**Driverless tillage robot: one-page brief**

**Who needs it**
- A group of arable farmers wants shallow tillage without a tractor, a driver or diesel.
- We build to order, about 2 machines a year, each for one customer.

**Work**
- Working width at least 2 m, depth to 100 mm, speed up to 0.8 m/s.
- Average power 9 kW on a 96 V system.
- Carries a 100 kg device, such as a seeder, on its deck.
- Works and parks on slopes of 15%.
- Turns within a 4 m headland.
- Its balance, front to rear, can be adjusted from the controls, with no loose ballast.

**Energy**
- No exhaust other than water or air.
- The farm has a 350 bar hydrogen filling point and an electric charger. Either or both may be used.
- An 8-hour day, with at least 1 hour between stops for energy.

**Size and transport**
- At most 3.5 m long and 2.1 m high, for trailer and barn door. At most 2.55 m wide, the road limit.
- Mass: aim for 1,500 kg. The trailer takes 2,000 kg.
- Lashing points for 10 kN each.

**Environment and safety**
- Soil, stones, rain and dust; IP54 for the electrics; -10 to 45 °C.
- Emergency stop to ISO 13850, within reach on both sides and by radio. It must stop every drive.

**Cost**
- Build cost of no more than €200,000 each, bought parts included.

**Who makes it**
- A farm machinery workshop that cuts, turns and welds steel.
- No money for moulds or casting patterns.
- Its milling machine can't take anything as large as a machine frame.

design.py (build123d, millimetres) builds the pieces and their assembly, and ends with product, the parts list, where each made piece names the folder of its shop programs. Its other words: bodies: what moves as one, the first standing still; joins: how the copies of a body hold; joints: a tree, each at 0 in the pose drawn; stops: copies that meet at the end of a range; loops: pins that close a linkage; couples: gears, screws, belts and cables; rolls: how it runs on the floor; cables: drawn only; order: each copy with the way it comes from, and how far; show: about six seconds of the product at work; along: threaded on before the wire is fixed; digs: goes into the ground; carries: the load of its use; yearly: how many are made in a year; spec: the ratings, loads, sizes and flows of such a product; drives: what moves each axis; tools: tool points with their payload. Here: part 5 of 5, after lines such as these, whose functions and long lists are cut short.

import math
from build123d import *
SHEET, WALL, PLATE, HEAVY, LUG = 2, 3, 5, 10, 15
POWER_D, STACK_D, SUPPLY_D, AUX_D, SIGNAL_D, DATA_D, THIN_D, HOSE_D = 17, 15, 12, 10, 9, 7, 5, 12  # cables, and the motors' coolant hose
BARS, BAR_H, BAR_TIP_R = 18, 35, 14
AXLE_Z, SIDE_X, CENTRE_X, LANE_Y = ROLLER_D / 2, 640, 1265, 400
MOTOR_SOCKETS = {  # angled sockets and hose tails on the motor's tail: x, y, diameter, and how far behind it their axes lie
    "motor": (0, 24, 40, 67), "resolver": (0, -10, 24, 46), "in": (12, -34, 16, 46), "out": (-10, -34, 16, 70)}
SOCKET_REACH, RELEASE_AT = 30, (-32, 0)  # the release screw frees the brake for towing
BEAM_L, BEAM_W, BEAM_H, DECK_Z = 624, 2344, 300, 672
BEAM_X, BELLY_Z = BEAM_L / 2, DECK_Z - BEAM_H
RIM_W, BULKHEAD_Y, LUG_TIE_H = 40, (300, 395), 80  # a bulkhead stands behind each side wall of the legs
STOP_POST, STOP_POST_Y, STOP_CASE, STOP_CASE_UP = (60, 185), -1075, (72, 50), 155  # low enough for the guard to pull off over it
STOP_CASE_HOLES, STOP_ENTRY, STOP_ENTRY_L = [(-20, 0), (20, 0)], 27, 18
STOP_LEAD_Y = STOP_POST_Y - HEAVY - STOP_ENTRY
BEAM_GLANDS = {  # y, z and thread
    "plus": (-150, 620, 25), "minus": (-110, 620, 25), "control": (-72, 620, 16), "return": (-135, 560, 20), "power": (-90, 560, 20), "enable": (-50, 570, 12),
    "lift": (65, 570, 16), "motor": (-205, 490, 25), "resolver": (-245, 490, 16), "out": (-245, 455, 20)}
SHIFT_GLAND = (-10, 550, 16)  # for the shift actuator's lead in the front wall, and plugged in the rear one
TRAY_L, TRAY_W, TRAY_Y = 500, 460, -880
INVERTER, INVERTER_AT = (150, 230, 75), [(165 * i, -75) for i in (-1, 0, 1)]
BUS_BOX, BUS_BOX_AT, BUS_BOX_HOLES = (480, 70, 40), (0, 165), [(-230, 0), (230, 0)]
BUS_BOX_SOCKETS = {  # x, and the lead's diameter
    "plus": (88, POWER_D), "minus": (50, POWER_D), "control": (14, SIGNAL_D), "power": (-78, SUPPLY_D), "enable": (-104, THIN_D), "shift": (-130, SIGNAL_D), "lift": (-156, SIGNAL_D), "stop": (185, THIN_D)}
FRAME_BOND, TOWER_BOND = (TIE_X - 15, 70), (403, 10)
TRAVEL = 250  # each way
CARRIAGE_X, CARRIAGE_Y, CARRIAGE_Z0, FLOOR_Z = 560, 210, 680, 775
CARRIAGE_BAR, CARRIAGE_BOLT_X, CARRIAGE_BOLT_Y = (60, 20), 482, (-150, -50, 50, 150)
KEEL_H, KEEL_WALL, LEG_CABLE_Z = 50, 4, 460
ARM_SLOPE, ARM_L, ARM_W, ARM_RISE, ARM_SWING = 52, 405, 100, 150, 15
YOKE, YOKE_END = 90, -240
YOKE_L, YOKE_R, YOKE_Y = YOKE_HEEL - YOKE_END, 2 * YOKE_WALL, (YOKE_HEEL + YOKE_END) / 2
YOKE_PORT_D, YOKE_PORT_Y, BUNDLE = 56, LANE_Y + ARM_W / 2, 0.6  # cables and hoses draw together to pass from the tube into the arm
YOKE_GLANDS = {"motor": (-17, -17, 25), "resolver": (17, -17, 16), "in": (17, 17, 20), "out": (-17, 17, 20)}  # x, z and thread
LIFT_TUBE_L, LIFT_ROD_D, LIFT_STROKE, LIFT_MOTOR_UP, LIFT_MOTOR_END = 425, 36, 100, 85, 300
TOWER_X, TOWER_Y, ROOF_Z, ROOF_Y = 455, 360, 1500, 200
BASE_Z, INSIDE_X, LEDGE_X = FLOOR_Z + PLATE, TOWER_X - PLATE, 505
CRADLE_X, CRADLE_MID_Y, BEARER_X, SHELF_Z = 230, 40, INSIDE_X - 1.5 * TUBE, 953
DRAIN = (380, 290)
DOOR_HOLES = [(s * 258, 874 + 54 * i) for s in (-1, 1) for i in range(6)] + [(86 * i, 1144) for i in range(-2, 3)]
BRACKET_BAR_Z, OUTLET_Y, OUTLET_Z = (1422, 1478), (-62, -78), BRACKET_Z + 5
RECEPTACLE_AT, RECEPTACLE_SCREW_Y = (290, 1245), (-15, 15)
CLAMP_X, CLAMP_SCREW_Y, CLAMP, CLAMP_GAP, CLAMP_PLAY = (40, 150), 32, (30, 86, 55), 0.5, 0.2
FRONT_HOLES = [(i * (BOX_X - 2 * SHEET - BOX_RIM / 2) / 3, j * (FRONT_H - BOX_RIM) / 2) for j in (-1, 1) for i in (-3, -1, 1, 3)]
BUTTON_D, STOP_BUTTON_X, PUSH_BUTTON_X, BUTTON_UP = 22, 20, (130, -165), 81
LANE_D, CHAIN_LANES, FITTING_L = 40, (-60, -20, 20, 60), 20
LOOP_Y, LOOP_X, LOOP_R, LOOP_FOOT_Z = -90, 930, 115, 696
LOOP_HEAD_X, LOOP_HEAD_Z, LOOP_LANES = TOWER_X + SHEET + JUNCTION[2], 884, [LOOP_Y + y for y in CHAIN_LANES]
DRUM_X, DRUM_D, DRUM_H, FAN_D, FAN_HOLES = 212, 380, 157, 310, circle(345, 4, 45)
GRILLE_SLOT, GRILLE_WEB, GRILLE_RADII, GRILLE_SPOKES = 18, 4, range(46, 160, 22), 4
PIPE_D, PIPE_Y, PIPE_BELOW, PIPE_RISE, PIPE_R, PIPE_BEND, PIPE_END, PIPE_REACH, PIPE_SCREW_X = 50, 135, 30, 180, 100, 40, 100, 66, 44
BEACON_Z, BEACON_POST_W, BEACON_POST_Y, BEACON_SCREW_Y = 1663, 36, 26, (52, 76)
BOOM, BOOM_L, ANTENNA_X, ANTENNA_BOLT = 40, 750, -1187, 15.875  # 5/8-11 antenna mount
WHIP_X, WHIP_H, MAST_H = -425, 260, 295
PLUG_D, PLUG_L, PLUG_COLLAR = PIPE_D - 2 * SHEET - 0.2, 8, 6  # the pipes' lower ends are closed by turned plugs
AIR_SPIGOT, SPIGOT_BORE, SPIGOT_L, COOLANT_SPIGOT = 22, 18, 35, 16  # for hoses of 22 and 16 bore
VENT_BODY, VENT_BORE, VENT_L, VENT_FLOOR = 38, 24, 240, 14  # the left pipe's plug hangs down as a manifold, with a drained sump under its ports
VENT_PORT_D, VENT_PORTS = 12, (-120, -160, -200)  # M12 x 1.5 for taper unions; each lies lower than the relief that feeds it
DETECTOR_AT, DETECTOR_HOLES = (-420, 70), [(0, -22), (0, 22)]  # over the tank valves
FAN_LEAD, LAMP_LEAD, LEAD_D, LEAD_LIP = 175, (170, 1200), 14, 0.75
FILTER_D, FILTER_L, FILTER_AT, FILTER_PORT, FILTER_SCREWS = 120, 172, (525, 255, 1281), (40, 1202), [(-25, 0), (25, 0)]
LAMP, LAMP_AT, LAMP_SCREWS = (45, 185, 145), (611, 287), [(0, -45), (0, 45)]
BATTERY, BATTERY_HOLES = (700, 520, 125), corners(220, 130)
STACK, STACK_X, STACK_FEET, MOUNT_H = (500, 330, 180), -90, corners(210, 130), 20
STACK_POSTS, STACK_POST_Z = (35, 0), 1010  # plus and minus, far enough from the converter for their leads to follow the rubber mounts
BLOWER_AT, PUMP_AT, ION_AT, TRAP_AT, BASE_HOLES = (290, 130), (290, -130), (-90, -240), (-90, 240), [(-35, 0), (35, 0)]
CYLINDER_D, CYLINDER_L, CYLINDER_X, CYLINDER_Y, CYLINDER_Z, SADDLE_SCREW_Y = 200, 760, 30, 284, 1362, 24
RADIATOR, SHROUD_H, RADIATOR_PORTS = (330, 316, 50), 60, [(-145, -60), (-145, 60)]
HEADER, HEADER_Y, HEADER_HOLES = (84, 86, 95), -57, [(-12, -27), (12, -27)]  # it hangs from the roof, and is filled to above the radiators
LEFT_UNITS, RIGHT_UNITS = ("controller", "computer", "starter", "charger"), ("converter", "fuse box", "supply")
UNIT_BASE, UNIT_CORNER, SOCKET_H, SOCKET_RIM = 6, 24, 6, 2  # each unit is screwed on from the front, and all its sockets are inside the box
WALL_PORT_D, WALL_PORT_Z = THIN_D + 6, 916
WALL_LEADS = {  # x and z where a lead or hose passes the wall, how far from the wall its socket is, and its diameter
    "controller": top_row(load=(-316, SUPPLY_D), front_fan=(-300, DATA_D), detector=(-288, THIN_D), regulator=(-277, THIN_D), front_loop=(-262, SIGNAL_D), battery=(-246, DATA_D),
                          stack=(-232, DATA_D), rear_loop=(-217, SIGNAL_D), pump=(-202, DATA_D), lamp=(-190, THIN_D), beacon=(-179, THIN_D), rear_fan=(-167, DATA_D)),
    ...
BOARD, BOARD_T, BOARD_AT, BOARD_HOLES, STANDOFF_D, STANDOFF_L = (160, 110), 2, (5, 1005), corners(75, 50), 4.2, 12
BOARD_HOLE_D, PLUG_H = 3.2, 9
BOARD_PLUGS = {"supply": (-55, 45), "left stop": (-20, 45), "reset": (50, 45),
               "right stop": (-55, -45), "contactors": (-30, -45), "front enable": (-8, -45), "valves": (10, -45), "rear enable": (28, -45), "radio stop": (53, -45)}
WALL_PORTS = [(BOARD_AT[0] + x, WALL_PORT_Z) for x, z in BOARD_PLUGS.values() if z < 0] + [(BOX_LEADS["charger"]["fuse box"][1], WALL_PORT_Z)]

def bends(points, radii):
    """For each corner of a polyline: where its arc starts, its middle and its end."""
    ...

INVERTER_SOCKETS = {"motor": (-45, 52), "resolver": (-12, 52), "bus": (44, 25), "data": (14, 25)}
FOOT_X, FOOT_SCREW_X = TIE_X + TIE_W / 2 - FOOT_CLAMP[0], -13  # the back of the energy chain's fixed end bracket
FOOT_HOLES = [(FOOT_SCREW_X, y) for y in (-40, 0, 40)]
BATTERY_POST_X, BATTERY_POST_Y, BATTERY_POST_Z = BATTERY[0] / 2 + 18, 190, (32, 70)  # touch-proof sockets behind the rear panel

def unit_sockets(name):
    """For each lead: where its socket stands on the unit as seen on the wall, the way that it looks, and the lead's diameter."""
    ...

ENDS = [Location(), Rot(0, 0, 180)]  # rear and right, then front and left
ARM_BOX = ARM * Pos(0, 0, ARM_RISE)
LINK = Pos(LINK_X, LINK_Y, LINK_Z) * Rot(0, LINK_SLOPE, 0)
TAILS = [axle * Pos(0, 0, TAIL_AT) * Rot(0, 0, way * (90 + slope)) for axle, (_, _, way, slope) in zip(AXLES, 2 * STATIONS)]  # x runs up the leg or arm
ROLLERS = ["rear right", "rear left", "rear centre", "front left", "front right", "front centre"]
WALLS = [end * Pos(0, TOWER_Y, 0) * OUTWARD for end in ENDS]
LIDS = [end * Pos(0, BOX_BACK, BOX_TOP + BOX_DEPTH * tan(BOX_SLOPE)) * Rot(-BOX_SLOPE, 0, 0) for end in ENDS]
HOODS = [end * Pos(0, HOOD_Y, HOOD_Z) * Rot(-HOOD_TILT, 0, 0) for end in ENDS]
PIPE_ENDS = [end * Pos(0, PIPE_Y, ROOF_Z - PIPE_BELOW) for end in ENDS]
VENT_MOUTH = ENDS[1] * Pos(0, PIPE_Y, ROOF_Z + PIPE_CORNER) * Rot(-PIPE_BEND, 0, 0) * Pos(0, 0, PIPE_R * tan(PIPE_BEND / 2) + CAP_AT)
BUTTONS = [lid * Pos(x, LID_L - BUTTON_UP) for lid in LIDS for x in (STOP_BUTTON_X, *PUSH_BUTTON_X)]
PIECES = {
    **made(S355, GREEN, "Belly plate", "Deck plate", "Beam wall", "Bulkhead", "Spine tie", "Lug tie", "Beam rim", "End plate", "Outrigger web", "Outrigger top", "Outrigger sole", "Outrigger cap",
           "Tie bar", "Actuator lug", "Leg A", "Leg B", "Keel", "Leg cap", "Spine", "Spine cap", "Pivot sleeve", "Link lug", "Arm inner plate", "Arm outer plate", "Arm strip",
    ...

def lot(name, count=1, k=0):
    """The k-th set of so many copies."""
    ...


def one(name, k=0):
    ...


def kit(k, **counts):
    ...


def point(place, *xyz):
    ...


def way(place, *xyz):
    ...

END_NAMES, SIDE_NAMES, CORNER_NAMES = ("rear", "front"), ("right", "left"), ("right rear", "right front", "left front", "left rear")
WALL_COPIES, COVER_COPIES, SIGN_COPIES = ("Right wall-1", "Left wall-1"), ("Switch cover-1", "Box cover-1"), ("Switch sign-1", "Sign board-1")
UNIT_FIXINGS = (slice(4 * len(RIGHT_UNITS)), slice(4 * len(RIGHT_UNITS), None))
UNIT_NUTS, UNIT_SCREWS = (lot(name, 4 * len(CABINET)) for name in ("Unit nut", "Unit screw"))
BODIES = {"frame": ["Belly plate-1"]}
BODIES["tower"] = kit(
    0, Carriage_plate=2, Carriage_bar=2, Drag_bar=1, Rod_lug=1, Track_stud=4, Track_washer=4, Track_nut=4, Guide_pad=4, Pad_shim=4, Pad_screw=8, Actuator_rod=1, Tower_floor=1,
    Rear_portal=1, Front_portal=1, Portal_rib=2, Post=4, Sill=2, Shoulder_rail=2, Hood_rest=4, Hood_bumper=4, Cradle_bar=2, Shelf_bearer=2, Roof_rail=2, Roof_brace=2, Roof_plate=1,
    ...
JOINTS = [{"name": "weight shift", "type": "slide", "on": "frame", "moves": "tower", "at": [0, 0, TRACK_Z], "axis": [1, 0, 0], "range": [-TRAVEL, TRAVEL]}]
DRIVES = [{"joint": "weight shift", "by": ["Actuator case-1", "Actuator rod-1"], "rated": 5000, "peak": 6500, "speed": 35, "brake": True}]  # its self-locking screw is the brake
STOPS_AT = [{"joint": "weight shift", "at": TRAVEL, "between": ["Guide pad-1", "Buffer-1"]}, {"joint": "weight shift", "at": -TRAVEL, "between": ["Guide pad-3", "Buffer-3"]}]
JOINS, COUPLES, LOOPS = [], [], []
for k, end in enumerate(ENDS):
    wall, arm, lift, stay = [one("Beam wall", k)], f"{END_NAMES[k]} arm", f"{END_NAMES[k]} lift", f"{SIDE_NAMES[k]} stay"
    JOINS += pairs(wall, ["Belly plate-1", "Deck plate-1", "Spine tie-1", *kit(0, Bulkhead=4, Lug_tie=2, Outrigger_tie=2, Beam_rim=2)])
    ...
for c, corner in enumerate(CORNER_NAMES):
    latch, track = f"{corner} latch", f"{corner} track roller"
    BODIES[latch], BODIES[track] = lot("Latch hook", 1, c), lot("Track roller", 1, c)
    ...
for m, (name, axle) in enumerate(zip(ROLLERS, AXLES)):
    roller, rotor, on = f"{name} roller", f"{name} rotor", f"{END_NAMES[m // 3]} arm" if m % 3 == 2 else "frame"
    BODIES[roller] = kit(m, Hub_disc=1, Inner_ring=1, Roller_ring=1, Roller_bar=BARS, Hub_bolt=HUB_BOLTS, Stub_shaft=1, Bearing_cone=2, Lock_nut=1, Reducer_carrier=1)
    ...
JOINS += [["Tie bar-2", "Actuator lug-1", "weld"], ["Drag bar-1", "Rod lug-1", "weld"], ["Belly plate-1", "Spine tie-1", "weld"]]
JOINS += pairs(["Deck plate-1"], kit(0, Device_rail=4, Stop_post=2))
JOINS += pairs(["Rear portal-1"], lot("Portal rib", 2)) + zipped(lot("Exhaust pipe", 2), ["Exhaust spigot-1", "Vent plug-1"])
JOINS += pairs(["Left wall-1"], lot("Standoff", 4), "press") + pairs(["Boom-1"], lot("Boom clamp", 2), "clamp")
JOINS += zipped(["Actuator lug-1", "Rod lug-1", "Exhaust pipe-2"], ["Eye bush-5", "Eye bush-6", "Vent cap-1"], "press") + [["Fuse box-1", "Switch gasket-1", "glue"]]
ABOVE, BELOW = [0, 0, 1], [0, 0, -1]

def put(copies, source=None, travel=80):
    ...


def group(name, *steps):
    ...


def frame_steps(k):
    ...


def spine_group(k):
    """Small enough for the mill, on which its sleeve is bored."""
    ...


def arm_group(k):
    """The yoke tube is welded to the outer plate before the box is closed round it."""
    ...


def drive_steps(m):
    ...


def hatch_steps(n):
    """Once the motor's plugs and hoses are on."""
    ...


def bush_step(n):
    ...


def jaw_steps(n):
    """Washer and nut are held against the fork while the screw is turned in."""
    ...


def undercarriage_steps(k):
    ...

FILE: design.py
def wing_steps(k):
    name, out = f"{SIDE_NAMES[1 - k]} inverters", way(ENDS[k], 0, -1, 0)
    return [group(name, put([one("Cooling plate", k)]), put(kit(k, Inverter=3, Bus_box=1), ABOVE), put(kit(k, Inverter_screw=12, Bus_box_screw=2), ABOVE)),
            {"put": [f"@{name}"], "path": [[0, 0, RIM_W + 5], way(ENDS[k], 0, -520, 0)]}, put(lot("Cooling plate screw", 4, k), BELOW),
            put([one("Cover gasket", k)], out), put(lot("Gasket spacer", 6, k), out), put([one("End plate", k)], out), put(lot("End plate screw", 6, k), out), put([one("Beam vent", k)], out),
            put([one("Deck gland", k)], ABOVE), put(kit(k, Stop_case=1, Stop_head=1), out), put(lot("Stop case screw", 2, k), way(ENDS[k], 0, 1, 0))]


def carriage_steps(k):
    out, inward = way(ENDS[k], 0, 1, 0), way(ENDS[k], 0, -1, 0)
    return [put(lot("Pad shim", 2, k), out), put(kit(k, Track_stud=2, Track_roller=2, Guide_pad=2), out), put(lot("Track washer", 2, k), inward, 40), put(lot("Track nut", 2, k), inward, 40),
            put(lot("Pad screw", 4, k), out)]


def stop_steps(k):
    end = ENDS[k]
    return [step for c, s in ((2 * k, 1), (2 * k + 1, -1)) for step in (
        group(f"rail stop {c + 1}", put([one("Rail stop", c)]), put([one("Buffer", c)], way(end, -1, 0, 0))),
        put([f"@rail stop {c + 1}"], way(end, 1, 0, 0), 120), put(lot("Stop screw", 2, c), way(end, 0, s, 0)))]


def roof_steps(k):
    return [group(f"{END_NAMES[k]} drum", put([one("Drum flange", k)]), put([one("Drum", k)], ABOVE), put(lot("Drum tab", GRILLE_SPOKES, k), ABOVE)),
            group(f"{SIDE_NAMES[k]} pipe", put([one("Exhaust pipe", k)]), put([one("Pipe foot", k)], BELOW), put([["Exhaust spigot-1", "Vent plug-1"][k]], BELOW)),
            put([f"@{END_NAMES[k]} drum"], ABOVE), put([one("Fan grommet", k)], ABOVE, 200), put(kit(k, Fan_frame=1, Fan_impeller=1), ABOVE, 200),
            {"put": [one("Radiator", k)], "path": [[0, 0, -135], way(ENDS[k], -DRUM_X, 0, 0), [0, 0, -265], [0, 650, 0]]}, put(lot("Fan screw", 4, k), ABOVE, 200),
            put([one("Drum grille", k)], ABOVE), put(lot("Grille screw", GRILLE_SPOKES, k), ABOVE)]


def pipe_steps(k):
    """Before the cylinders, while a spanner reaches the vent's unions through the left brace."""
    return [put([f"@{SIDE_NAMES[k]} pipe"], ABOVE, 300), put(lot("Pipe screw", 2, k), ABOVE, 200)]


def cylinder_steps(k):
    name = f"{SIDE_NAMES[k]} cylinder"
    return [group(name, put([one("Hydrogen cylinder", k)]), put([one("Cylinder strap", 2 * k)], [1, 0, 0], 250), put([one("Cylinder strap", 2 * k + 1)], [-1, 0, 0], 250),
                  put([one("Tank valve", k)], [-1, 0, 0])),
            put([f"@{name}"], way(ENDS[k], 0, 1, 0), 300)]


def side_steps(k):
    """Wall and box are one welded cabinet. The tower's leads are fed through its cut-outs as it is hung; then its units go in, and are plugged, from the front."""
    name, out, inward = SIDE_NAMES[k], way(ENDS[k], 0, 1, 0), way(ENDS[k], 0, -1, 0)
    up, count = way(LIDS[k], 0, 0, 1), len(FRONT_HOLES)
    if k:
        fittings, buttons = [put(lot("Standoff", 4), inward, 30), put(lot("Wall grommet", len(WALL_PORTS)), out, 160)], ["Stop button-2", "Key switch-1", "Push button-3"]
        entries = ["Controller entry-1", "Computer entry-1"]
        units = [put(["Controller-1", "Navigation computer-1", "Starter battery-1", "Starter charger-1", "Stop relay board-1"], out, 160), put(lot("Board screw", 4), out, 160)]
    else:
        fittings, buttons = [put(["Fuse box entry-1"], out, 160)], ["Stop button-1", *lot("Push button", 2)]
        entries = ["Converter entry-1", "Supply entry-1"]
        units = [put(["Fuel cell converter-1", "Fuse box-1", "Supply converter-1"], out, 170), put(["Switch gasket-1"], out)]
    return [group(f"{name} box", put([one("Side box", k)]), put(lot("Cover nut", count, k), inward, 30), put([one("Box floor", k)], BELOW),
                  put([WALL_COPIES[k]], inward), put([one("Box lid", k)], up), put(UNIT_NUTS[UNIT_FIXINGS[k]], inward, 30), put(lot("Button seal", 3, k), up), put(buttons, up),
                  {"put": lot("Button nut", 3, k), "path": [way(LIDS[k], 0, 0, -60), [0, 0, -90], way(ENDS[k], 0, 150, 0)]}, *fittings),
            put([f"@{name} box"], out, 200), put(lot("Box screw", 6, k), out),
            {"put": entries, "path": [way(ENDS[k], 0, 20, 0), [0, 0, -100], way(ENDS[k], 0, 150, 0)]}, *units, put(UNIT_SCREWS[UNIT_FIXINGS[k]], out, 160),
            group(f"{name} cover", put([COVER_COPIES[k]]), put([SIGN_COPIES[k]], out), put([one("Box gasket", k)], inward), put(lot("Cover spacer", count, k), inward)),
            put([f"@{name} cover"], out), put(lot("Cover screw", count, k), out)]


def end_steps(k):
    end, name = ENDS[k], f"{END_NAMES[k]} panel"
    out = way(end, 1, 0, 0)
    return [group(name, put([one("End panel", k)]), put([one("Junction box", k)], out), put(lot("Junction screw", 4, k), way(end, -1, 0, 0))),
            put([f"@{name}"], out), put(lot("Panel screw", len(DOOR_HOLES), k), out), put([one("Gable panel", k)], out), put(lot("Gable screw", 4, k), out),
            put([one("Foot clamp", k)], ABOVE), put(lot("Foot screw", len(FOOT_HOLES), k), ABOVE, 30),
            put([one("Roof bracket", k)], out), put(lot("Bracket screw", 3, k), out, 200)]


def guard_steps(k):
    name = f"{SIDE_NAMES[k]} guard"
    return [group(name, put([one("Guard tube", k)]), put(lot("Guard foot", 2, k), BELOW)), put([f"@{name}"], way(ENDS[k], 0, 1, 0), 650)]


def guard_screw_step(n):
    """From below, between the spine and an outrigger."""
    y = CARRIAGE_BOLT_Y[n % 4]
    return [{"put": [one("Guard screw", n)], "path": [[0, 0, -150], way(ENDS[n // 4], 0, math.copysign(165, y) - y, 0), [0, 0, -350]]}]


def stay_steps(k):
    return [put(kit(k, Stay_foot=1, Stay_tube=1, Stay_rod=1, Stay_head=1), way(ENDS[k], 0, 1, 0), 200), put([one("Stay foot screw", k)], way(ENDS[k], 1, 0, 0))]


def hood_steps(k):
    name, hood = f"{SIDE_NAMES[k]} hood", HOODS[k]
    return [group(name, put([one("Hood", k)]), put([one("Hood stay end", k)], way(hood, 1, 0, 0)), put([one("Hood end", k)], way(hood, -1, 0, 0)),
                  put(kit(k, Hinge_foot=2, Hinge_leaf=2), way(hood, 0, -1, 0)), put(lot("Hinge leaf screw", 4, k), way(hood, 0, 1, 0), 30))]


def twice(steps, count=2):
    return [step for k in range(count) for step in steps(k)]


def hang_hood(k):
    return [*hood_steps(k), put([f"@{SIDE_NAMES[k]} hood"], way(HOODS[k], 0, 0, 1), 250), put(lot("Hinge foot screw", 4, k), ABOVE),
            put([one("Stay head screw", k)], way(ENDS[k], 1, 0, 0))]


def latch_steps(k):
    out = way(ENDS[k], 0, 1, 0)
    return [put(kit(k, Latch_base=2, Latch_hook=2), out), put(lot("Latch screw", 4, k), out)]


ORDER = [
    spine_group(0), spine_group(1),
    group("frame", put(["Belly plate-1"]), put(kit(0, Bulkhead=4, Spine_tie=1, Lug_tie=2), ABOVE), put(["Beam wall-1"], [1, 0, 0]), put(["Beam wall-2"], [-1, 0, 0]),
          put(kit(0, Outrigger_tie=2, Beam_rim=2), ABOVE, 320), put(["Deck plate-1"], ABOVE), put(lot("Keel", 2), BELOW), *twice(frame_steps), put(["Actuator lug-1"], ABOVE), put(lot("Rail", 2), ABOVE),
          put(kit(0, Device_rail=4, Stop_post=2), ABOVE)),
    arm_group(0), arm_group(1),
    group("carriage", put(["Carriage plate-1"]), put([*lot("Carriage bar", 2), "Drag bar-1"], ABOVE), put(["Carriage plate-2"], [0, -1, 0]), put(["Rod lug-1"], BELOW), bush_step(5),
          *twice(carriage_steps)),
    group("tower", put(["Tower floor-1"]), put(lot("Post", 4), ABOVE), put(lot("Sill", 2) + lot("Shelf bearer", 2), ABOVE, 420), put(lot("Shoulder rail", 2), ABOVE),
          put(lot("Cradle bar", 2), ABOVE), put(["Rear portal-1"], [1, 0, 0]), put(["Front portal-1"], [-1, 0, 0]), put(lot("Bracket bar", 2), ABOVE),
          put(lot("Portal rib", 2), [1, 0, 0]), put(lot("Hood rest", 4), ABOVE),
          put(lot("Roof brace", 2), ABOVE, 300), put(lot("Roof rail", 2), ABOVE), put(["Roof plate-1"], ABOVE), put(lot("Cable comb", 2), ABOVE), put(["Bonding screw-2"], ABOVE, 30),
          put(lot("Hood bumper", 4), ABOVE), {"put": ["Header tank-1"], "path": [[0, 0, -520], [0, -400, 0]]}, put(lot("Header screw", 2), ABOVE, 200),
          put(["Whip aerial-1", "Roof gland-1"], ABOVE), {"put": ["Roof nut-2"], "path": [[0, 0, -170], [-200, 0, 0]]}, put(["Hydrogen detector-1"], BELOW), put(lot("Detector screw", 2), ABOVE),
          group("beacon", put(["Beacon post-1"]), put(["Beacon-1"], ABOVE), put(["Roof nut-1"], BELOW, 200)),
          *twice(roof_steps), put(["@beacon"], ABOVE, 200), put(lot("Beacon post screw", 2), ABOVE, 220),
          {"put": ["Regulator-1"], "path": [[0, 0, 5], [CRADLE_X, 0, 0], [0, 500, 0]]}, *twice(pipe_steps), put(["Vent cap-1"], way(VENT_MOUTH, 0, 0, 1)),
          *twice(cylinder_steps), put(lot("Cradle screw", 10), BELOW),
          put(["Filling receptacle-1"], [0, 1, 0], 150), put(lot("Receptacle screw", 2), [-1, 0, 0]),
          put(["Battery-1"], [0, 1, 0], 700), put(lot("Battery screw", 4), BELOW),
          group("shelf", put(["Fuel cell-1"]), put(lot("Rubber mount", 4), BELOW), put(["Shelf-1"], BELOW), put(["Blower-1", "Coolant pump-1", "Ion filter-1", "Water trap-1"], ABOVE, 220),
                put(lot("Mount screw", 4) + lot("Base screw", 8), BELOW)),
          put(["@shelf"], [0, 1, 0], 720), put(lot("Shelf screw", 4), ABOVE, 30), *twice(side_steps)),
    put(["@frame"]), *twice(undercarriage_steps), *twice(wing_steps), *twice(drive_steps, 6), *twice(hatch_steps, 6),
    bush_step(4), put(["Actuator case-1", "Actuator rod-1"], ABOVE, 200), *jaw_steps(4), put(["@carriage"], [1, 0, 0], 1500), *jaw_steps(5), *twice(stop_steps),
    put(["@tower"], ABOVE, 150), put(lot("Tower screw", 2), ABOVE), put(["Bonding screw-1"], ABOVE), *twice(end_steps), *twice(guard_steps),
    *twice(guard_screw_step, 8), *twice(stay_steps),
    put(["Lamp grommet-1"], [1, 0, 0]), put(["Lamp shelf-1"], [1, 0, 0]), put(lot("Lamp shelf screw", 2), [1, 0, 0]), put(["Air filter-1"], [1, 0, 0], 200),
    put(["Lamp housing-1", "Lamp lens-1"], [1, 0, 0]), put(lot("Lamp screw", 4), BELOW),
    put(["Boom-1", "Radio mast-1", "Radio receiver-1"], ABOVE), put(lot("Boom clamp", 2), ABOVE), put(lot("Clamp screw", 6) + lot("Mast screw", 2), ABOVE),
    put(["Antenna base-1", "Antenna dome-1"], ABOVE), put(["Radar-1"], BELOW), put(["Antenna bolt-1"], BELOW, 100), *twice(hang_hood), *twice(latch_steps)]

# ---- Cables and hoses
# 24 V logic rail, 7.3 A: the key switch (10 A) puts the starter battery on the controller (1 A), which feeds the computer (1.3 A), the stop relay board and its outputs (2.2 A),
#   the logic of inverters and actuators (2.5 A), radar, detector and receiver (0.3 A). The key's second pole wakes the traction battery, whose contactor is self-powered.
#   The charger (15 A) hangs between the isolator and the main contactors, so it carries this rail from key-on, and revives a flat starter battery.
# 96 V bus: fuel cell (10 kW, 105 A) through its converter, and the battery (80 Ah, 400 A peak), meet in the fuse box, whose isolator and charging socket lie open in the right cover.
#   Behind its two main contactors, which close only after a reset, two 50 mm2 pairs, 250 A each, run through the junction boxes and the energy chains to the bus boxes,
#   and from these 16 mm2 pairs to the six inverters (120 A). Each inverter feeds its motor by 4 x 10 mm2 (35 A rated, 70 A peak); one screened cable carries resolver,
#   winding sensor and the 24 V 1 A brake. The cathode blower (9 A) hangs on the converter.
#   The bus floats: tower and frame are bonded together, and the fuse box watches the insulation against them.
# 24 V power rail, 80 A at most: the supply converter, 100 A, also hangs behind the main contactors. Its outputs go by 2 x 10 mm2 to the left bus box (lift actuator 17 A,
#   three brakes 3 A), the right bus box (lift and shift actuators 17 A each, three brakes 3 A) and the controller's load supply (fans 8 A each, pump 6 A, lamp and beacon 1 A).
# CAN joins controller, computer, battery and, by the control leads, both bus boxes; from these it runs in each inverter's data lead, and beside 2 x 2.5 mm2 in each actuator's lead.
#   It runs on from the fuel cell to its converter, the blower and the fuse box. Hydrogen detector and tank pressure are controller inputs; antenna, radar and aerials go to the computer.
# Stop loop: two channels run through all four stop buttons and the radio receiver to force-guided relays, which stay dropped until the reset button on the left lid
#   is pressed and let go. Three separate outputs are wired straight to the main contactors (0.8 A), the tank valves (1 A) and, by an enable lead through each energy chain,
#   the bus boxes (0.3 A in all). There it holds the brake relay in, and runs on in the data leads to the inverters' safe torque off inputs.
#   Each enable lead has 6 x 0.14 mm2: four cores take both channels through the bus box to the stop button at that end of the beam.
#   A short between any two cores still lets the main contactors drop.
#   So a stop cuts rollers, actuators and fans, shuts the gas and applies the brakes. On a gas alarm the controller cuts the board's supply.
# Hydrogen runs from the receptacle through the regulator's manifold into both cylinders, and back through it to the fuel cell. The reliefs of both tank valves and
#   of the regulator fall to the manifold under the left pipe, and blow off its cap; its sump weeps through a 2 mm orifice and a hose to the open air under the floor.
#   Air comes through filter and blower, and leaves through the water trap, which drains below, and the right pipe.
# Coolant runs from the pump through the fuel cell and both radiators, which vent into the header tank above them. Branches of about 3 l/min go through the converter,
#   the ion filter, and each energy chain, where one cools three motors in turn.
# The tower is ventilated and drains through its floor; every unit and plug in it is sealed by itself. The fans run backward now and then to blow the radiators clean.
# Cables and hoses are tied to the frame every 300; the ties, the hose clamps and unions and the cables' own plugs and lugs aren't drawn

ORANGE, RUBBER, CHAIN, COOLANT, STEEL_HOSE, BOND = "#d9701e rubber", "black rubber", "#34363b plastic", "#2b5fae rubber", "stainless steel", "#9ab52a rubber"
LANES = {  # each line's compartment in the energy chain, and its place in it
    "plus": (0, 0, 0), "minus": (1, 0, 0), "feed": (2, 0, -7), "return": (2, 0, 7), "control": (3, -6, 7), "power": (3, -6, -6), "enable": (3, 7, 6), "bond": (3, 7, -6)}
BUS_Y, BUS_TOP, BUS_RUN_Z = TRAY_Y + BUS_BOX_AT[1], BELLY_Z + PLATE + HEAVY + BUS_BOX[2] + 12, 515


def cable(d, finish, *runs, place=Location()):
    """Each run is a body and the corners that the cable has on it; a fourth number is a corner's radius."""
    stations = [(body, (place * Pos(p[:3])).position, p[3] if len(p) > 3 else 3.05 * d) for body, *points in runs for p in points]
    bodies, points, radii = zip(*stations)
    through = [(bodies[0], points[0], points[1] - points[0])]
    for i, (start, _, end) in enumerate(bends(points, radii[1:-1]), 1):
        through += [(bodies[i], start, points[i] - points[i - 1]), (bodies[i], end, points[i + 1] - points[i])]
    through.append((bodies[-1], points[-1], points[-1] - points[-2]))
    kept = [here for before, here in zip([None, *through], through) if not before or (here[1] - before[1]).length > 1]
    return {"d": d, "finish": finish, "through": [[body, [round(v, 2) for v in at], [round(v, 4) for v in along.normalized()]] for body, at, along in kept]}


def in_tower(d, finish, *points):
    return cable(d, finish, ("tower", *points))


def inverter_socket(i, name):
    x, z = INVERTER_SOCKETS[name]
    return INVERTER_AT[i][0] + x, TRAY_Y + INVERTER_AT[i][1] + INVERTER[1] / 2, BELLY_Z + PLATE + HEAVY + z


def from_inverter(i, name):
    x, y, z = inverter_socket(i, name)
    return (x, y, z), (x, BUS_Y + 70, z)


def from_foot(name, reach):
    lane, y, z = LANES[name]
    return [(x, LOOP_LANES[lane] + y, LOOP_FOOT_Z + z) for x in (FOOT_X, FOOT_X - reach)]


def through_gland(name, first, last):
    y, z, _ = {**BEAM_GLANDS, "shift": SHIFT_GLAND}[name]
    return (first, y, z), (last, y, z)


def to_bus_box(name, start, under):
    """From x = start outside the cross beam through a gland, down to y = under, and beneath the outrigger tie to its socket."""
    x = BUS_BOX_SOCKETS[name][0]
    return *through_gland(name, start, x), (x, under, BUS_RUN_Z), (x, BUS_Y, BUS_RUN_Z), (x, BUS_Y, BUS_TOP)


def to_motor(m, name, reach):
    _, y, _, depth = MOTOR_SOCKETS[name]
    return [point(TAILS[m], SOCKET_REACH + out, y, -depth) for out in (reach, 0)]


def down_leg(m, name, start):
    """From x = start inside the cross beam, through its wall and down to a motor's socket."""
    near, socket = to_motor(m, name, 60)
    y, z = socket[1] + 8, LEG_CABLE_Z + 0.8 * (socket[2] - point(TAILS[m], SOCKET_REACH, 0, 0)[2])
    return (start, y, z), (math.copysign(BEAM_X + 25, socket[0]), y, z), near, socket


def down_arm(name, swing):
    """Into the yoke tube's cap from a bow of that depth, through the tube and its port, and down to the motor's socket."""
    x, z, _ = YOKE_GLANDS[name]
    along = [point(ARM_BOX, x, y, z) for y in (YOKE_END - swing, YOKE_Y)]
    across = [point(ARM_BOX, reach, YOKE_PORT_Y - BUNDLE * x, BUNDLE * z) for reach in (x, YOKE)]
    return *along, *across, *to_motor(2, name, 60)

def wing_cables(k):
    end, arm, lift, cables = ENDS[k], f"{END_NAMES[k]} arm", f"{END_NAMES[k]} lift", []
    top = LOOP_FOOT_Z + 2 * LOOP_R

    def line(d, finish, *runs):
        cables.append(cable(d, finish, *runs, place=end))

    for y in LOOP_LANES:
        line(LANE_D, CHAIN, ("tower", (LOOP_HEAD_X + FITTING_L, y, LOOP_HEAD_Z), (LOOP_HEAD_X + 70, y, LOOP_HEAD_Z, 300), (LOOP_X - 70, y, top, 300)),
             ("frame", (LOOP_X + LOOP_R, y, top, LOOP_R), (LOOP_X + LOOP_R, y, LOOP_FOOT_Z, LOOP_R), (FOOT_X, y, LOOP_FOOT_Z)))
    for name in ("plus", "minus"):
        line(POWER_D, RUBBER, ("frame", *from_foot(name, 75), *to_bus_box(name, 460, BEAM_GLANDS[name][0])))
    line(SUPPLY_D, RUBBER, ("frame", *from_foot("power", 30), (630, -55, 640), *to_bus_box("power", 400, -170)))
    line(SIGNAL_D, RUBBER, ("frame", *from_foot("control", 25), (600, -60, 685), *to_bus_box("control", 400, -140)))
    line(THIN_D, RUBBER, ("frame", *from_foot("enable", 25), (620, -50, 670), *to_bus_box("enable", 400, -100)))
    line(THIN_D, RUBBER, ("frame", *((BUS_BOX_SOCKETS["stop"][0], BUS_Y, z) for z in (BUS_TOP, 540)), (0, STOP_LEAD_Y, 540),
                          (0, STOP_LEAD_Y, DECK_Z + STOP_CASE_UP - STOP_CASE[0] / 2 - STOP_ENTRY_L)))
    line(SIGNAL_D, RUBBER, (lift, *(point(LINK, LIFT_MOTOR_END + x, 0, LIFT_MOTOR_UP) for x in (0, 50))), ("frame", (740, 85, 520), *to_bus_box("lift", 620, 30)))
    for i in range(3):
        for name, d, finish in (("bus", 16, ORANGE), ("data", DATA_D, RUBBER)):
            x, y, z = inverter_socket(i, name)
            line(d, finish, ("frame", (x, y, z), (x, BUS_Y - BUS_BOX[1] / 2, z)))
    for name, d, bow, swing in (("motor", POWER_D, (850, -300, 560), 130), ("resolver", SIGNAL_D, (860, -350, 580), 160)):
        for i, m in ((0, 3), (2, 1)):
            line(d, RUBBER, ("frame", *from_inverter(i, name), *down_leg(m, name, inverter_socket(i, name)[0])))
        line(d, RUBBER, ("frame", *from_inverter(1, name), *through_gland(name, inverter_socket(1, name)[0], 700)), (arm, bow, *down_arm(name, swing)))
    line(HOSE_D, RUBBER, ("frame", *from_foot("feed", 40), (680, -180, 580), (720, -265, 550)), (arm, (860, -375, 540), *down_arm("in", 80)))
    line(HOSE_D, RUBBER, (arm, *reversed(down_arm("out", 95)), (940, -360, 580)), ("frame", *through_gland("out", 590, 235), *down_leg(1, "in", 220)))
    line(HOSE_D, RUBBER, ("frame", *reversed(down_leg(1, "out", 320)), (140, -325, 495), (-20, -310, 500), *down_leg(3, "in", -318)))
    line(HOSE_D, RUBBER, ("frame", *reversed(down_leg(3, "out", -240)), (-200, -160, 470), (100, -135, 485), *through_gland("return", 210, 450), *reversed(from_foot("return", 95))))
    return cables


JUNCTION_BACK, BOARD_Y = TOWER_X + SHEET - 14, -TOWER_Y - STANDOFF_L - BOARD_T
CORE_TOP, RUN_Z = ROOF_Z - PLATE - SHROUD_H, 1375
HOSE_Z, VALVE_X = CORE_TOP - RADIATOR[2] - 20, CYLINDER_X - CYLINDER_L / 2 - 42


def to_junction(k, name, reach):
    lane, y, z = LANES[name]
    return [point(ENDS[k], JUNCTION_BACK - out, LOOP_LANES[lane] + y, LOOP_HEAD_Z + z) for out in (reach, 0)]


def from_unit(unit, lead, reach):
    """So far out from its socket; or, if it leaves the side box, through its entry and so far into the tower."""
    (at, looks, _), wall = unit_sockets(unit)[lead], WALLS[unit in LEFT_UNITS] * Pos(0, 0, WALL)
    if lead in WALL_LEADS.get(unit, ()):
        x, z, out, _ = WALL_LEADS[unit][lead]
        return [point(wall, *p) for p in (at + looks * SOCKET_H, (x, z, out), (x, z, -WALL - reach))]
    return [point(wall, *(at + looks * (SOCKET_H + out))) for out in (0, reach)]


def to_unit(unit, lead, reach):
    return from_unit(unit, lead, reach)[::-1]


def to_battery(n, reach):
    return [(BATTERY_POST_X, BATTERY_POST_Y + out, BASE_Z + BATTERY_POST_Z[n]) for out in (reach, 0)]


def to_stack(n, reach):
    return [(STACK_POSTS[n], STACK[1] / 2 + 10 + out, STACK_POST_Z) for out in (reach, 0)]


def riser(unit, lead, lane):
    """From a unit on the left wall over the fuel cell and up between the braces, to its lane under the radiators."""
    x = WALL_LEADS[unit][lead][0]
    return *from_unit(unit, lead, 70), (x, lane, 1215), (x, lane, RUN_Z)


def outlet(x, slot, height, reach):
    """Up under the roof, and out through a cable comb."""
    return (x, OUTLET_Y[slot], height), (x, OUTLET_Y[slot], OUTLET_Z), (reach, OUTLET_Y[slot], OUTLET_Z)


def to_fan(x):
    """Up past the radiator's end, and through the roof."""
    return (x, -161, RUN_Z), (x, -150, 1425), (x, 0, 1425), (x, 0, ROOF_Z + 43)


def from_board(plug, lift):
    x, z = BOARD_AT[0] + BOARD_PLUGS[plug][0], BOARD_AT[1] + BOARD_PLUGS[plug][1]
    return (x, BOARD_Y - PLUG_H, z), (x, BOARD_Y - lift, z)


def through_grommet(start, corner, reach):
    """From a plug on the left wall through its grommet, and so far into the tower."""
    x, y, _ = corner
    return start, (x, y, WALL_PORT_Z), (x, reach - TOWER_Y, WALL_PORT_Z)


def through_wall(plug, reach):
    """From a lower plug of the board."""
    start, corner = from_board(plug, 36)
    return start, *through_grommet(corner, corner, reach)


def to_button(n, side, reach):
    """Into the side of its contact block."""
    return [point(BUTTONS[n], side * ((BUTTON_D - 3) / 2 + out), 0, -30) for out in (reach, 0)]


def to_pump(x, side, reach):
    """Into the side of its head, which delivers, or of its body, which sucks."""
    return [(x, PUMP_AT[1] + side * ((48 if x < PUMP_AT[0] - 25 else 38) + out), 1014) for out in (reach, 0)]


def to_vent(n, reach):
    return [point(PIPE_ENDS[1], VENT_BODY / 2 + out, 0, VENT_PORTS[n]) for out in (reach, 0)]


CABLES = wing_cables(0) + wing_cables(1) + [
    # 96 V
    in_tower(POWER_D, ORANGE, *from_unit("fuse box", "battery_plus", 58), (150, 305, 815), *to_battery(0, 110)),
    in_tower(POWER_D, ORANGE, *from_unit("fuse box", "battery_minus", 82), (200, 278, 845), *to_battery(1, 88)),
    in_tower(POWER_D, ORANGE, *from_unit("fuse box", "rear_plus", 55), (405, 280, 870), (389, -20, 855), *to_junction(0, "plus", 62)),
    in_tower(POWER_D, ORANGE, *from_unit("fuse box", "rear_minus", 80), (370, 275, 893), (379, 20, 886), *to_junction(0, "minus", 50)),
    in_tower(POWER_D, ORANGE, *from_unit("fuse box", "front_plus", 58), (-390, 295, 884), *to_junction(1, "plus", 54)),
    in_tower(POWER_D, ORANGE, *from_unit("fuse box", "front_minus", 80), (-370, 285, 845), *to_junction(1, "minus", 75)),
    in_tower(STACK_D, ORANGE, *from_unit("converter", "plus", 105), *to_stack(0, 55)),
    in_tower(STACK_D, ORANGE, *from_unit("converter", "minus", 65), *to_stack(1, 100)),
    *(in_tower(STACK_D, ORANGE, *from_unit("converter", f"fuse box {pole}", 64), to_unit("fuse box", pole, 0)[1]) for pole in ("plus", "minus")),
    in_tower(AUX_D, ORANGE, *from_unit("fuse box", "supply", 52), *to_unit("supply", "fuse box", 24)),
    in_tower(AUX_D, ORANGE, *from_unit("converter", "blower", 70), (310, 240, 1010), (310, 174, 1010)),
    in_tower(THIN_D, ORANGE, *through_grommet(*from_unit("charger", "fuse box", 1), 90), (100, -100, 935), (-70, 200, 935), *to_unit("fuse box", "charger", 90)),
    # 24 V power
    in_tower(SUPPLY_D, RUBBER, *from_unit("supply", "load", 80), (-385, 180, 1080), (-385, -180, 1080), *to_unit("controller", "load", 80)),
    in_tower(SUPPLY_D, RUBBER, *from_unit("supply", "front_loop", 40), (-330, 330, 920), (-350, 290, 830), (-380, 130, 830), *to_junction(1, "power", 30)),
    in_tower(SUPPLY_D, RUBBER, *from_unit("supply", "rear_loop", 40), (-200, 330, 980), (300, 300, 980), (420, 140, 965), (420, 70, 915), (395, 0, 895), *to_junction(0, "power", 40)),
    cable(SIGNAL_D, RUBBER, ("frame", (600, -40, 615), (600, -75, 615), (550, -75, 580), *to_bus_box("shift", 400, -120)), place=ENDS[1]),
    # starting
    in_tower(DATA_D, RUBBER, *from_unit("starter", "controller", 27), *to_unit("controller", "starter", 28)),
    in_tower(DATA_D, RUBBER, *from_unit("starter", "charger", 80), *to_unit("charger", "starter", 80)),
    in_tower(DATA_D, RUBBER, *from_unit("starter", "key", 170), *to_button(4, 1, 55)),
    in_tower(DATA_D, RUBBER, *from_unit("controller", "key", 25), *to_button(4, -1, 40)),
    # CAN and signals
    in_tower(SIGNAL_D, RUBBER, *from_unit("controller", "rear_loop", 30), (-160, -330, 1040), (210, -318, 860), (360, -260, 820), (379, -148, 840), *to_junction(0, "control", 27)),
    in_tower(SIGNAL_D, RUBBER, *from_unit("controller", "front_loop", 35), (-265, -330, 880), (-375, -280, 870), *to_junction(1, "control", 65)),
    in_tower(DATA_D, RUBBER, *from_unit("controller", "battery", 30), (-240, -325, 830), (-240, -BATTERY[1] / 2, 830)),
    in_tower(DATA_D, RUBBER, *from_unit("controller", "stack", 80), (-232, -210, 1070), (-232, 8 - STACK[1] / 2, 1070)),
    in_tower(DATA_D, RUBBER, *from_unit("converter", "stack", 45), (90, 280, 1100), (60, 200, 1080), (60, STACK[1] / 2 - 8, 1080)),
    in_tower(THIN_D, RUBBER, *from_unit("converter", "blower_data", 70), (285, 230, 1010), (285, 174, 1010)),
    in_tower(THIN_D, RUBBER, *from_unit("converter", "fuse box", 44), *to_unit("fuse box", "converter", 22)),
    in_tower(DATA_D, RUBBER, *from_unit("controller", "pump", 25), (-135, -310, 1060), (300, -210, 1040), *to_pump(352, -1, 25)),
    in_tower(DATA_D, RUBBER, *riser("controller", "front_fan", -161), *to_fan(-DRUM_X - FAN_LEAD)),
    in_tower(DATA_D, RUBBER, *riser("controller", "rear_fan", -161), *to_fan(DRUM_X + FAN_LEAD)),
    in_tower(THIN_D, RUBBER, *riser("controller", "detector", -80), (-385, -80, 1375), (DETECTOR_AT[0], 45, 1400), (DETECTOR_AT[0], 45, ROOF_Z - PLATE - 24)),
    in_tower(THIN_D, RUBBER, *riser("controller", "beacon", -80), (-30, -80, RUN_Z), (-25, -10, RUN_Z), (0, 0, 1400), (0, 0, BEACON_Z - 20)),
    in_tower(THIN_D, RUBBER, *riser("controller", "lamp", -87), (385, -87, RUN_Z), (410, *LAMP_LEAD), (LAMP_AT[0], *LAMP_LEAD), (LAMP_AT[0], LAMP_AT[1] - LAMP[1] / 2, LAMP_LEAD[1])),
    in_tower(THIN_D, RUBBER, *riser("controller", "regulator", -110)[:-1], (-277, -110, 1320), (-CRADLE_X, -85, 1320), (-CRADLE_X, -53, 1320)),
    in_tower(THIN_D, RUBBER, *riser("computer", "whip", -108), (WHIP_X, -108, RUN_Z), (WHIP_X, 0, 1420), (WHIP_X, 0, ROOF_Z - 22)),
    in_tower(THIN_D, RUBBER, *riser("computer", "antenna", -101), (-410, -101, RUN_Z), *outlet(-410, 0, 1400, -650), (-720, -24, 1516), (-1110, -24, 1516),
             (-1130, -24, 1543), (ANTENNA_X + 34, -24, 1543)),
    in_tower(THIN_D, RUBBER, *riser("computer", "radar", -94), (-400, -94, RUN_Z), *outlet(-400, 1, 1430, -660), (-740, -10, 1481), (-1100, -10, 1481),
             (-1125, -10, 1474), (ANTENNA_X + 28, -10, 1474)),
    in_tower(THIN_D, RUBBER, *riser("computer", "mast", -146), (410, -146, RUN_Z), *outlet(410, 0, 1400, TOWER_X + CLAMP_X[0]), (TOWER_X + CLAMP_X[0], -42, OUTLET_Z)),
    in_tower(DATA_D, RUBBER, *from_unit("controller", "computer", 46), *to_unit("computer", "controller", 46)),
    in_tower(THIN_D, RUBBER, *from_unit("converter", "button", 29), *to_button(1, 1, 21)),
    in_tower(THIN_D, RUBBER, *from_unit("fuse box", "button", 25), *to_button(2, 1, 30)),
    # stop loop
    in_tower(DATA_D, RUBBER, *from_board("supply", 41), *to_unit("controller", "board", 11)),
    in_tower(DATA_D, RUBBER, *from_board("left stop", 35), (30, -420, 1055), *to_button(3, -1, 50)),
    in_tower(THIN_D, RUBBER, *from_board("reset", 45), *to_button(5, 1, 60)),
    in_tower(DATA_D, RUBBER, *from_unit("fuse box", "stop button", 28), *to_button(0, -1, 25)),
    *(in_tower(THIN_D, RUBBER, *through_wall(plug, 100), *to_unit("fuse box", lead, 100)) for plug, lead in (("right stop", "stop"), ("contactors", "contactors"))),
    in_tower(THIN_D, RUBBER, *through_wall("front enable", 40), (-40, -290, 885), (-390, -300, 895), *to_junction(1, "enable", 45)),
    in_tower(THIN_D, RUBBER, *through_wall("rear enable", 30), (120, -260, 915), (330, -85, 910), *to_junction(0, "enable", 10)),
    in_tower(THIN_D, RUBBER, *through_wall("valves", 12), (-90, -330, 1040), (-150, -310, 1100), (-330, -260, 1270), (-390, -240, 1380), (VALVE_X, -240, 1410), (VALVE_X, 18 - CYLINDER_Y, 1410)),
    in_tower(THIN_D, RUBBER, (VALVE_X, 18 - CYLINDER_Y, 1420), (VALVE_X, -240, 1420), (-420, -180, 1410), (-435, -100, 1400), (-430, 180, 1410), (VALVE_X, 240, 1410), (VALVE_X, CYLINDER_Y - 18, 1410)),
    in_tower(THIN_D, RUBBER, *through_wall("radio stop", 10), (120, -270, 1050), (190, -168, 1220), (330, -120, 1330), (390, -100, 1380), *outlet(400, 1, 1470, 580), (580, -55, OUTLET_Z)),
    # bonding of tower and frame, through the rear energy chain
    in_tower(6, BOND, *reversed(to_junction(0, "bond", 34)), (TOWER_BOND[0], -10, BASE_Z + 3), (TOWER_BOND[0], TOWER_BOND[1] - 4, BASE_Z + 3)),
    cable(6, BOND, ("frame", *from_foot("bond", 22), (693, FRAME_BOND[1], DECK_Z + 3), (FRAME_BOND[0] - 4, FRAME_BOND[1], DECK_Z + 3))),
    # hydrogen, its relief lines, and the weep hose
    *(in_tower(10, STEEL_HOSE, (VALVE_X, s * (CYLINDER_Y - 30), CYLINDER_Z - 15), (VALVE_X, s * 130, CYLINDER_Z - 15), (-CRADLE_X, s * 120, 1257), (-CRADLE_X, s * 65, 1257)) for s in (1, -1)),
    in_tower(10, STEEL_HOSE, (-410, RECEPTACLE_AT[0] - 28, 1275), (-410, 30, 1257), (-35 - CRADLE_X, 30, 1257)),
    in_tower(10, STEEL_HOSE, (35 - CRADLE_X, 0, 1257), (-150, 0, 1257), (-150, 0, 1150)),
    in_tower(10, STEEL_HOSE, (VALVE_X + 12, 30 - CYLINDER_Y, CYLINDER_Z + 18), (VALVE_X + 12, -215, CYLINDER_Z + 18), (-372, -135, 1362), *to_vent(0, 60)),
    in_tower(10, STEEL_HOSE, (VALVE_X + 12, CYLINDER_Y - 30, CYLINDER_Z + 18), (VALVE_X + 12, 200, CYLINDER_Z + 18), (-375, 100, 1368), (-140, 50, 1345), *to_vent(1, 100)),
    in_tower(10, STEEL_HOSE, (28 - CRADLE_X, -25, 1325), (-160, -25, 1325), *to_vent(2, 90)),
    in_tower(8, RUBBER, *(point(PIPE_ENDS[1], 0, 0, -VENT_L - out) for out in (0, 35)), (120, -280, 1090), (180, -333, 960), (300, -300, 840), (DRAIN[0], -DRAIN[1], 800), (DRAIN[0], -DRAIN[1], FLOOR_Z)),
    # air
    in_tower(28, RUBBER, (FILTER_AT[0] - 95, FILTER_AT[1], FILTER_PORT[1]), (335, FILTER_AT[1], FILTER_PORT[1]), (335, 159, 1077)),
    in_tower(28, RUBBER, (220, BLOWER_AT[1], 1036), (172, BLOWER_AT[1], 1036)),
    in_tower(28, RUBBER, (TRAP_AT[0], STACK[1] / 2 - 8, 1020), (TRAP_AT[0], 200, 1020)),
    in_tower(28, RUBBER, (*TRAP_AT, 1078), (*TRAP_AT, 1170), (0, PIPE_Y, 1260), point(PIPE_ENDS[0], 0, 0, -PLUG_COLLAR - SPIGOT_L)),
    in_tower(8, RUBBER, (TRAP_AT[0] - 40, TRAP_AT[1], 985), (-140, TRAP_AT[1], 985), (-240, 320, 961), (-260, 325, 940), (-DRAIN[0], DRAIN[1], 785), (-DRAIN[0], DRAIN[1], FLOOR_Z)),
    # coolant
    in_tower(21, COOLANT, (220, PUMP_AT[1], 1014), (172, PUMP_AT[1], 1014)),
    in_tower(21, COOLANT, (67, -60, 1150), (67, -60, HOSE_Z)),
    in_tower(21, COOLANT, (67, 60, HOSE_Z), (67, 60, 1290), (-67, 60, 1290), (-67, 60, HOSE_Z)),
    in_tower(21, COOLANT, (-67, -60, HOSE_Z), (-67, -60, 1325), (100, -90, 1235), (320, PUMP_AT[1], 1110), (320, PUMP_AT[1], 1052)),
    *(in_tower(6, COOLANT, (s * (DRUM_X - RADIATOR[0] / 2), 15, CORE_TOP - 5), (s * 25, 15, CORE_TOP - 5), (s * 25, 15, 1480), (s * 25, HEADER_Y + HEADER[1] / 2, 1480)) for s in (1, -1)),
    in_tower(16, COOLANT, (0, -30, ROOF_Z - PLATE - HEADER[2]), (0, -30, 1380), (220, -40, 1150), (327, -40, 1030), *to_pump(345, 1, 19)),
    in_tower(AUX_D, COOLANT, (243, PUMP_AT[1], 1062), (243, PUMP_AT[1], 1130), (235, -20, 1105), (255, 180, 1140), *to_unit("converter", "inflow", 70)),
    in_tower(AUX_D, COOLANT, *from_unit("converter", "outflow", 70), (280, 180, 1135), (285, 30, 1120), *to_pump(300, 1, 70)),
    in_tower(10, COOLANT, (20, ION_AT[1], 1001), *to_pump(228, -1, 62)),
    in_tower(10, COOLANT, (-200, ION_AT[1], 1001), (-290, ION_AT[1], 1001), (-290, 8 - STACK[1] / 2, 1001)),
    in_tower(HOSE_D, COOLANT, *reversed(to_pump(257, -1, 145)), (320, -325, 880), (420, -175, 845), *to_junction(0, "feed", 45)),
    in_tower(HOSE_D, COOLANT, *reversed(to_pump(325, -1, 150)), (320, -340, 905), (325, -133, 919), *to_junction(0, "return", 12)),
    in_tower(HOSE_D, COOLANT, *reversed(to_pump(243, -1, 100)), (120, -347, 923), (-361, -270, 830), (-360, 0, 870), *to_junction(1, "feed", 70)),
    in_tower(HOSE_D, COOLANT, *reversed(to_pump(295, -1, 165)), (100, -345, 860), (-360, -270, 800), (-380, 0, 860), *to_junction(1, "return", 30)),
]


def tilling(distance, shift, seconds):
    """The front rollers keep pace with the ground and the rear ones run twice as fast."""
    turned = round(math.degrees(2 * distance / AXLE_Z))
    return {"move": {"roll": distance, "weight shift": shift, **{f"{name} roller": turned for name in ROLLERS if name.startswith("rear")},
                     **{f"{end} fan": distance for end in END_NAMES}}, "seconds": seconds, "steady": True}


product = {
    "name": "Autonomous field tillage robot with six driven cage rollers",
    "yearly": 2,
    "pieces": PIECES, "bodies": BODIES, "joins": JOINS, "joints": JOINTS, "stops": STOPS_AT, "loops": LOOPS, "couples": COUPLES, "drives": DRIVES,
    "rolls": {"along": [-1, 0, 0], "wheels": [[f"{name} roller", *lot("Roller bar", BARS, m)] for m, name in enumerate(ROLLERS) if name.startswith("front")]},
    "cables": CABLES, "order": ORDER,
    "digs": [copy for m in range(6) for copy in kit(m, Roller_bar=BARS, Inner_ring=1, Roller_ring=1, Hub_disc=1)],
    "tools": [{"on": "Deck plate-1", "at": [0, 0, DECK_Z], "payload_kg": 100}],
    "carries": [{"on": ["Deck plate-1"], "newtons": 1000}],
    "show": [tilling(1200, TRAVEL, 2), tilling(2400, -TRAVEL, 3), {"move": {f"{end} arm": ARM_SWING for end in END_NAMES}, "seconds": 1.5}],
    "spec": {"grams": 1500000, "size": [3030, 2350, 1835], "volts": 96, "watts": 9000, "ip": 54, "use": "vehicle, outdoor", "celsius": [-10, 45]},
}
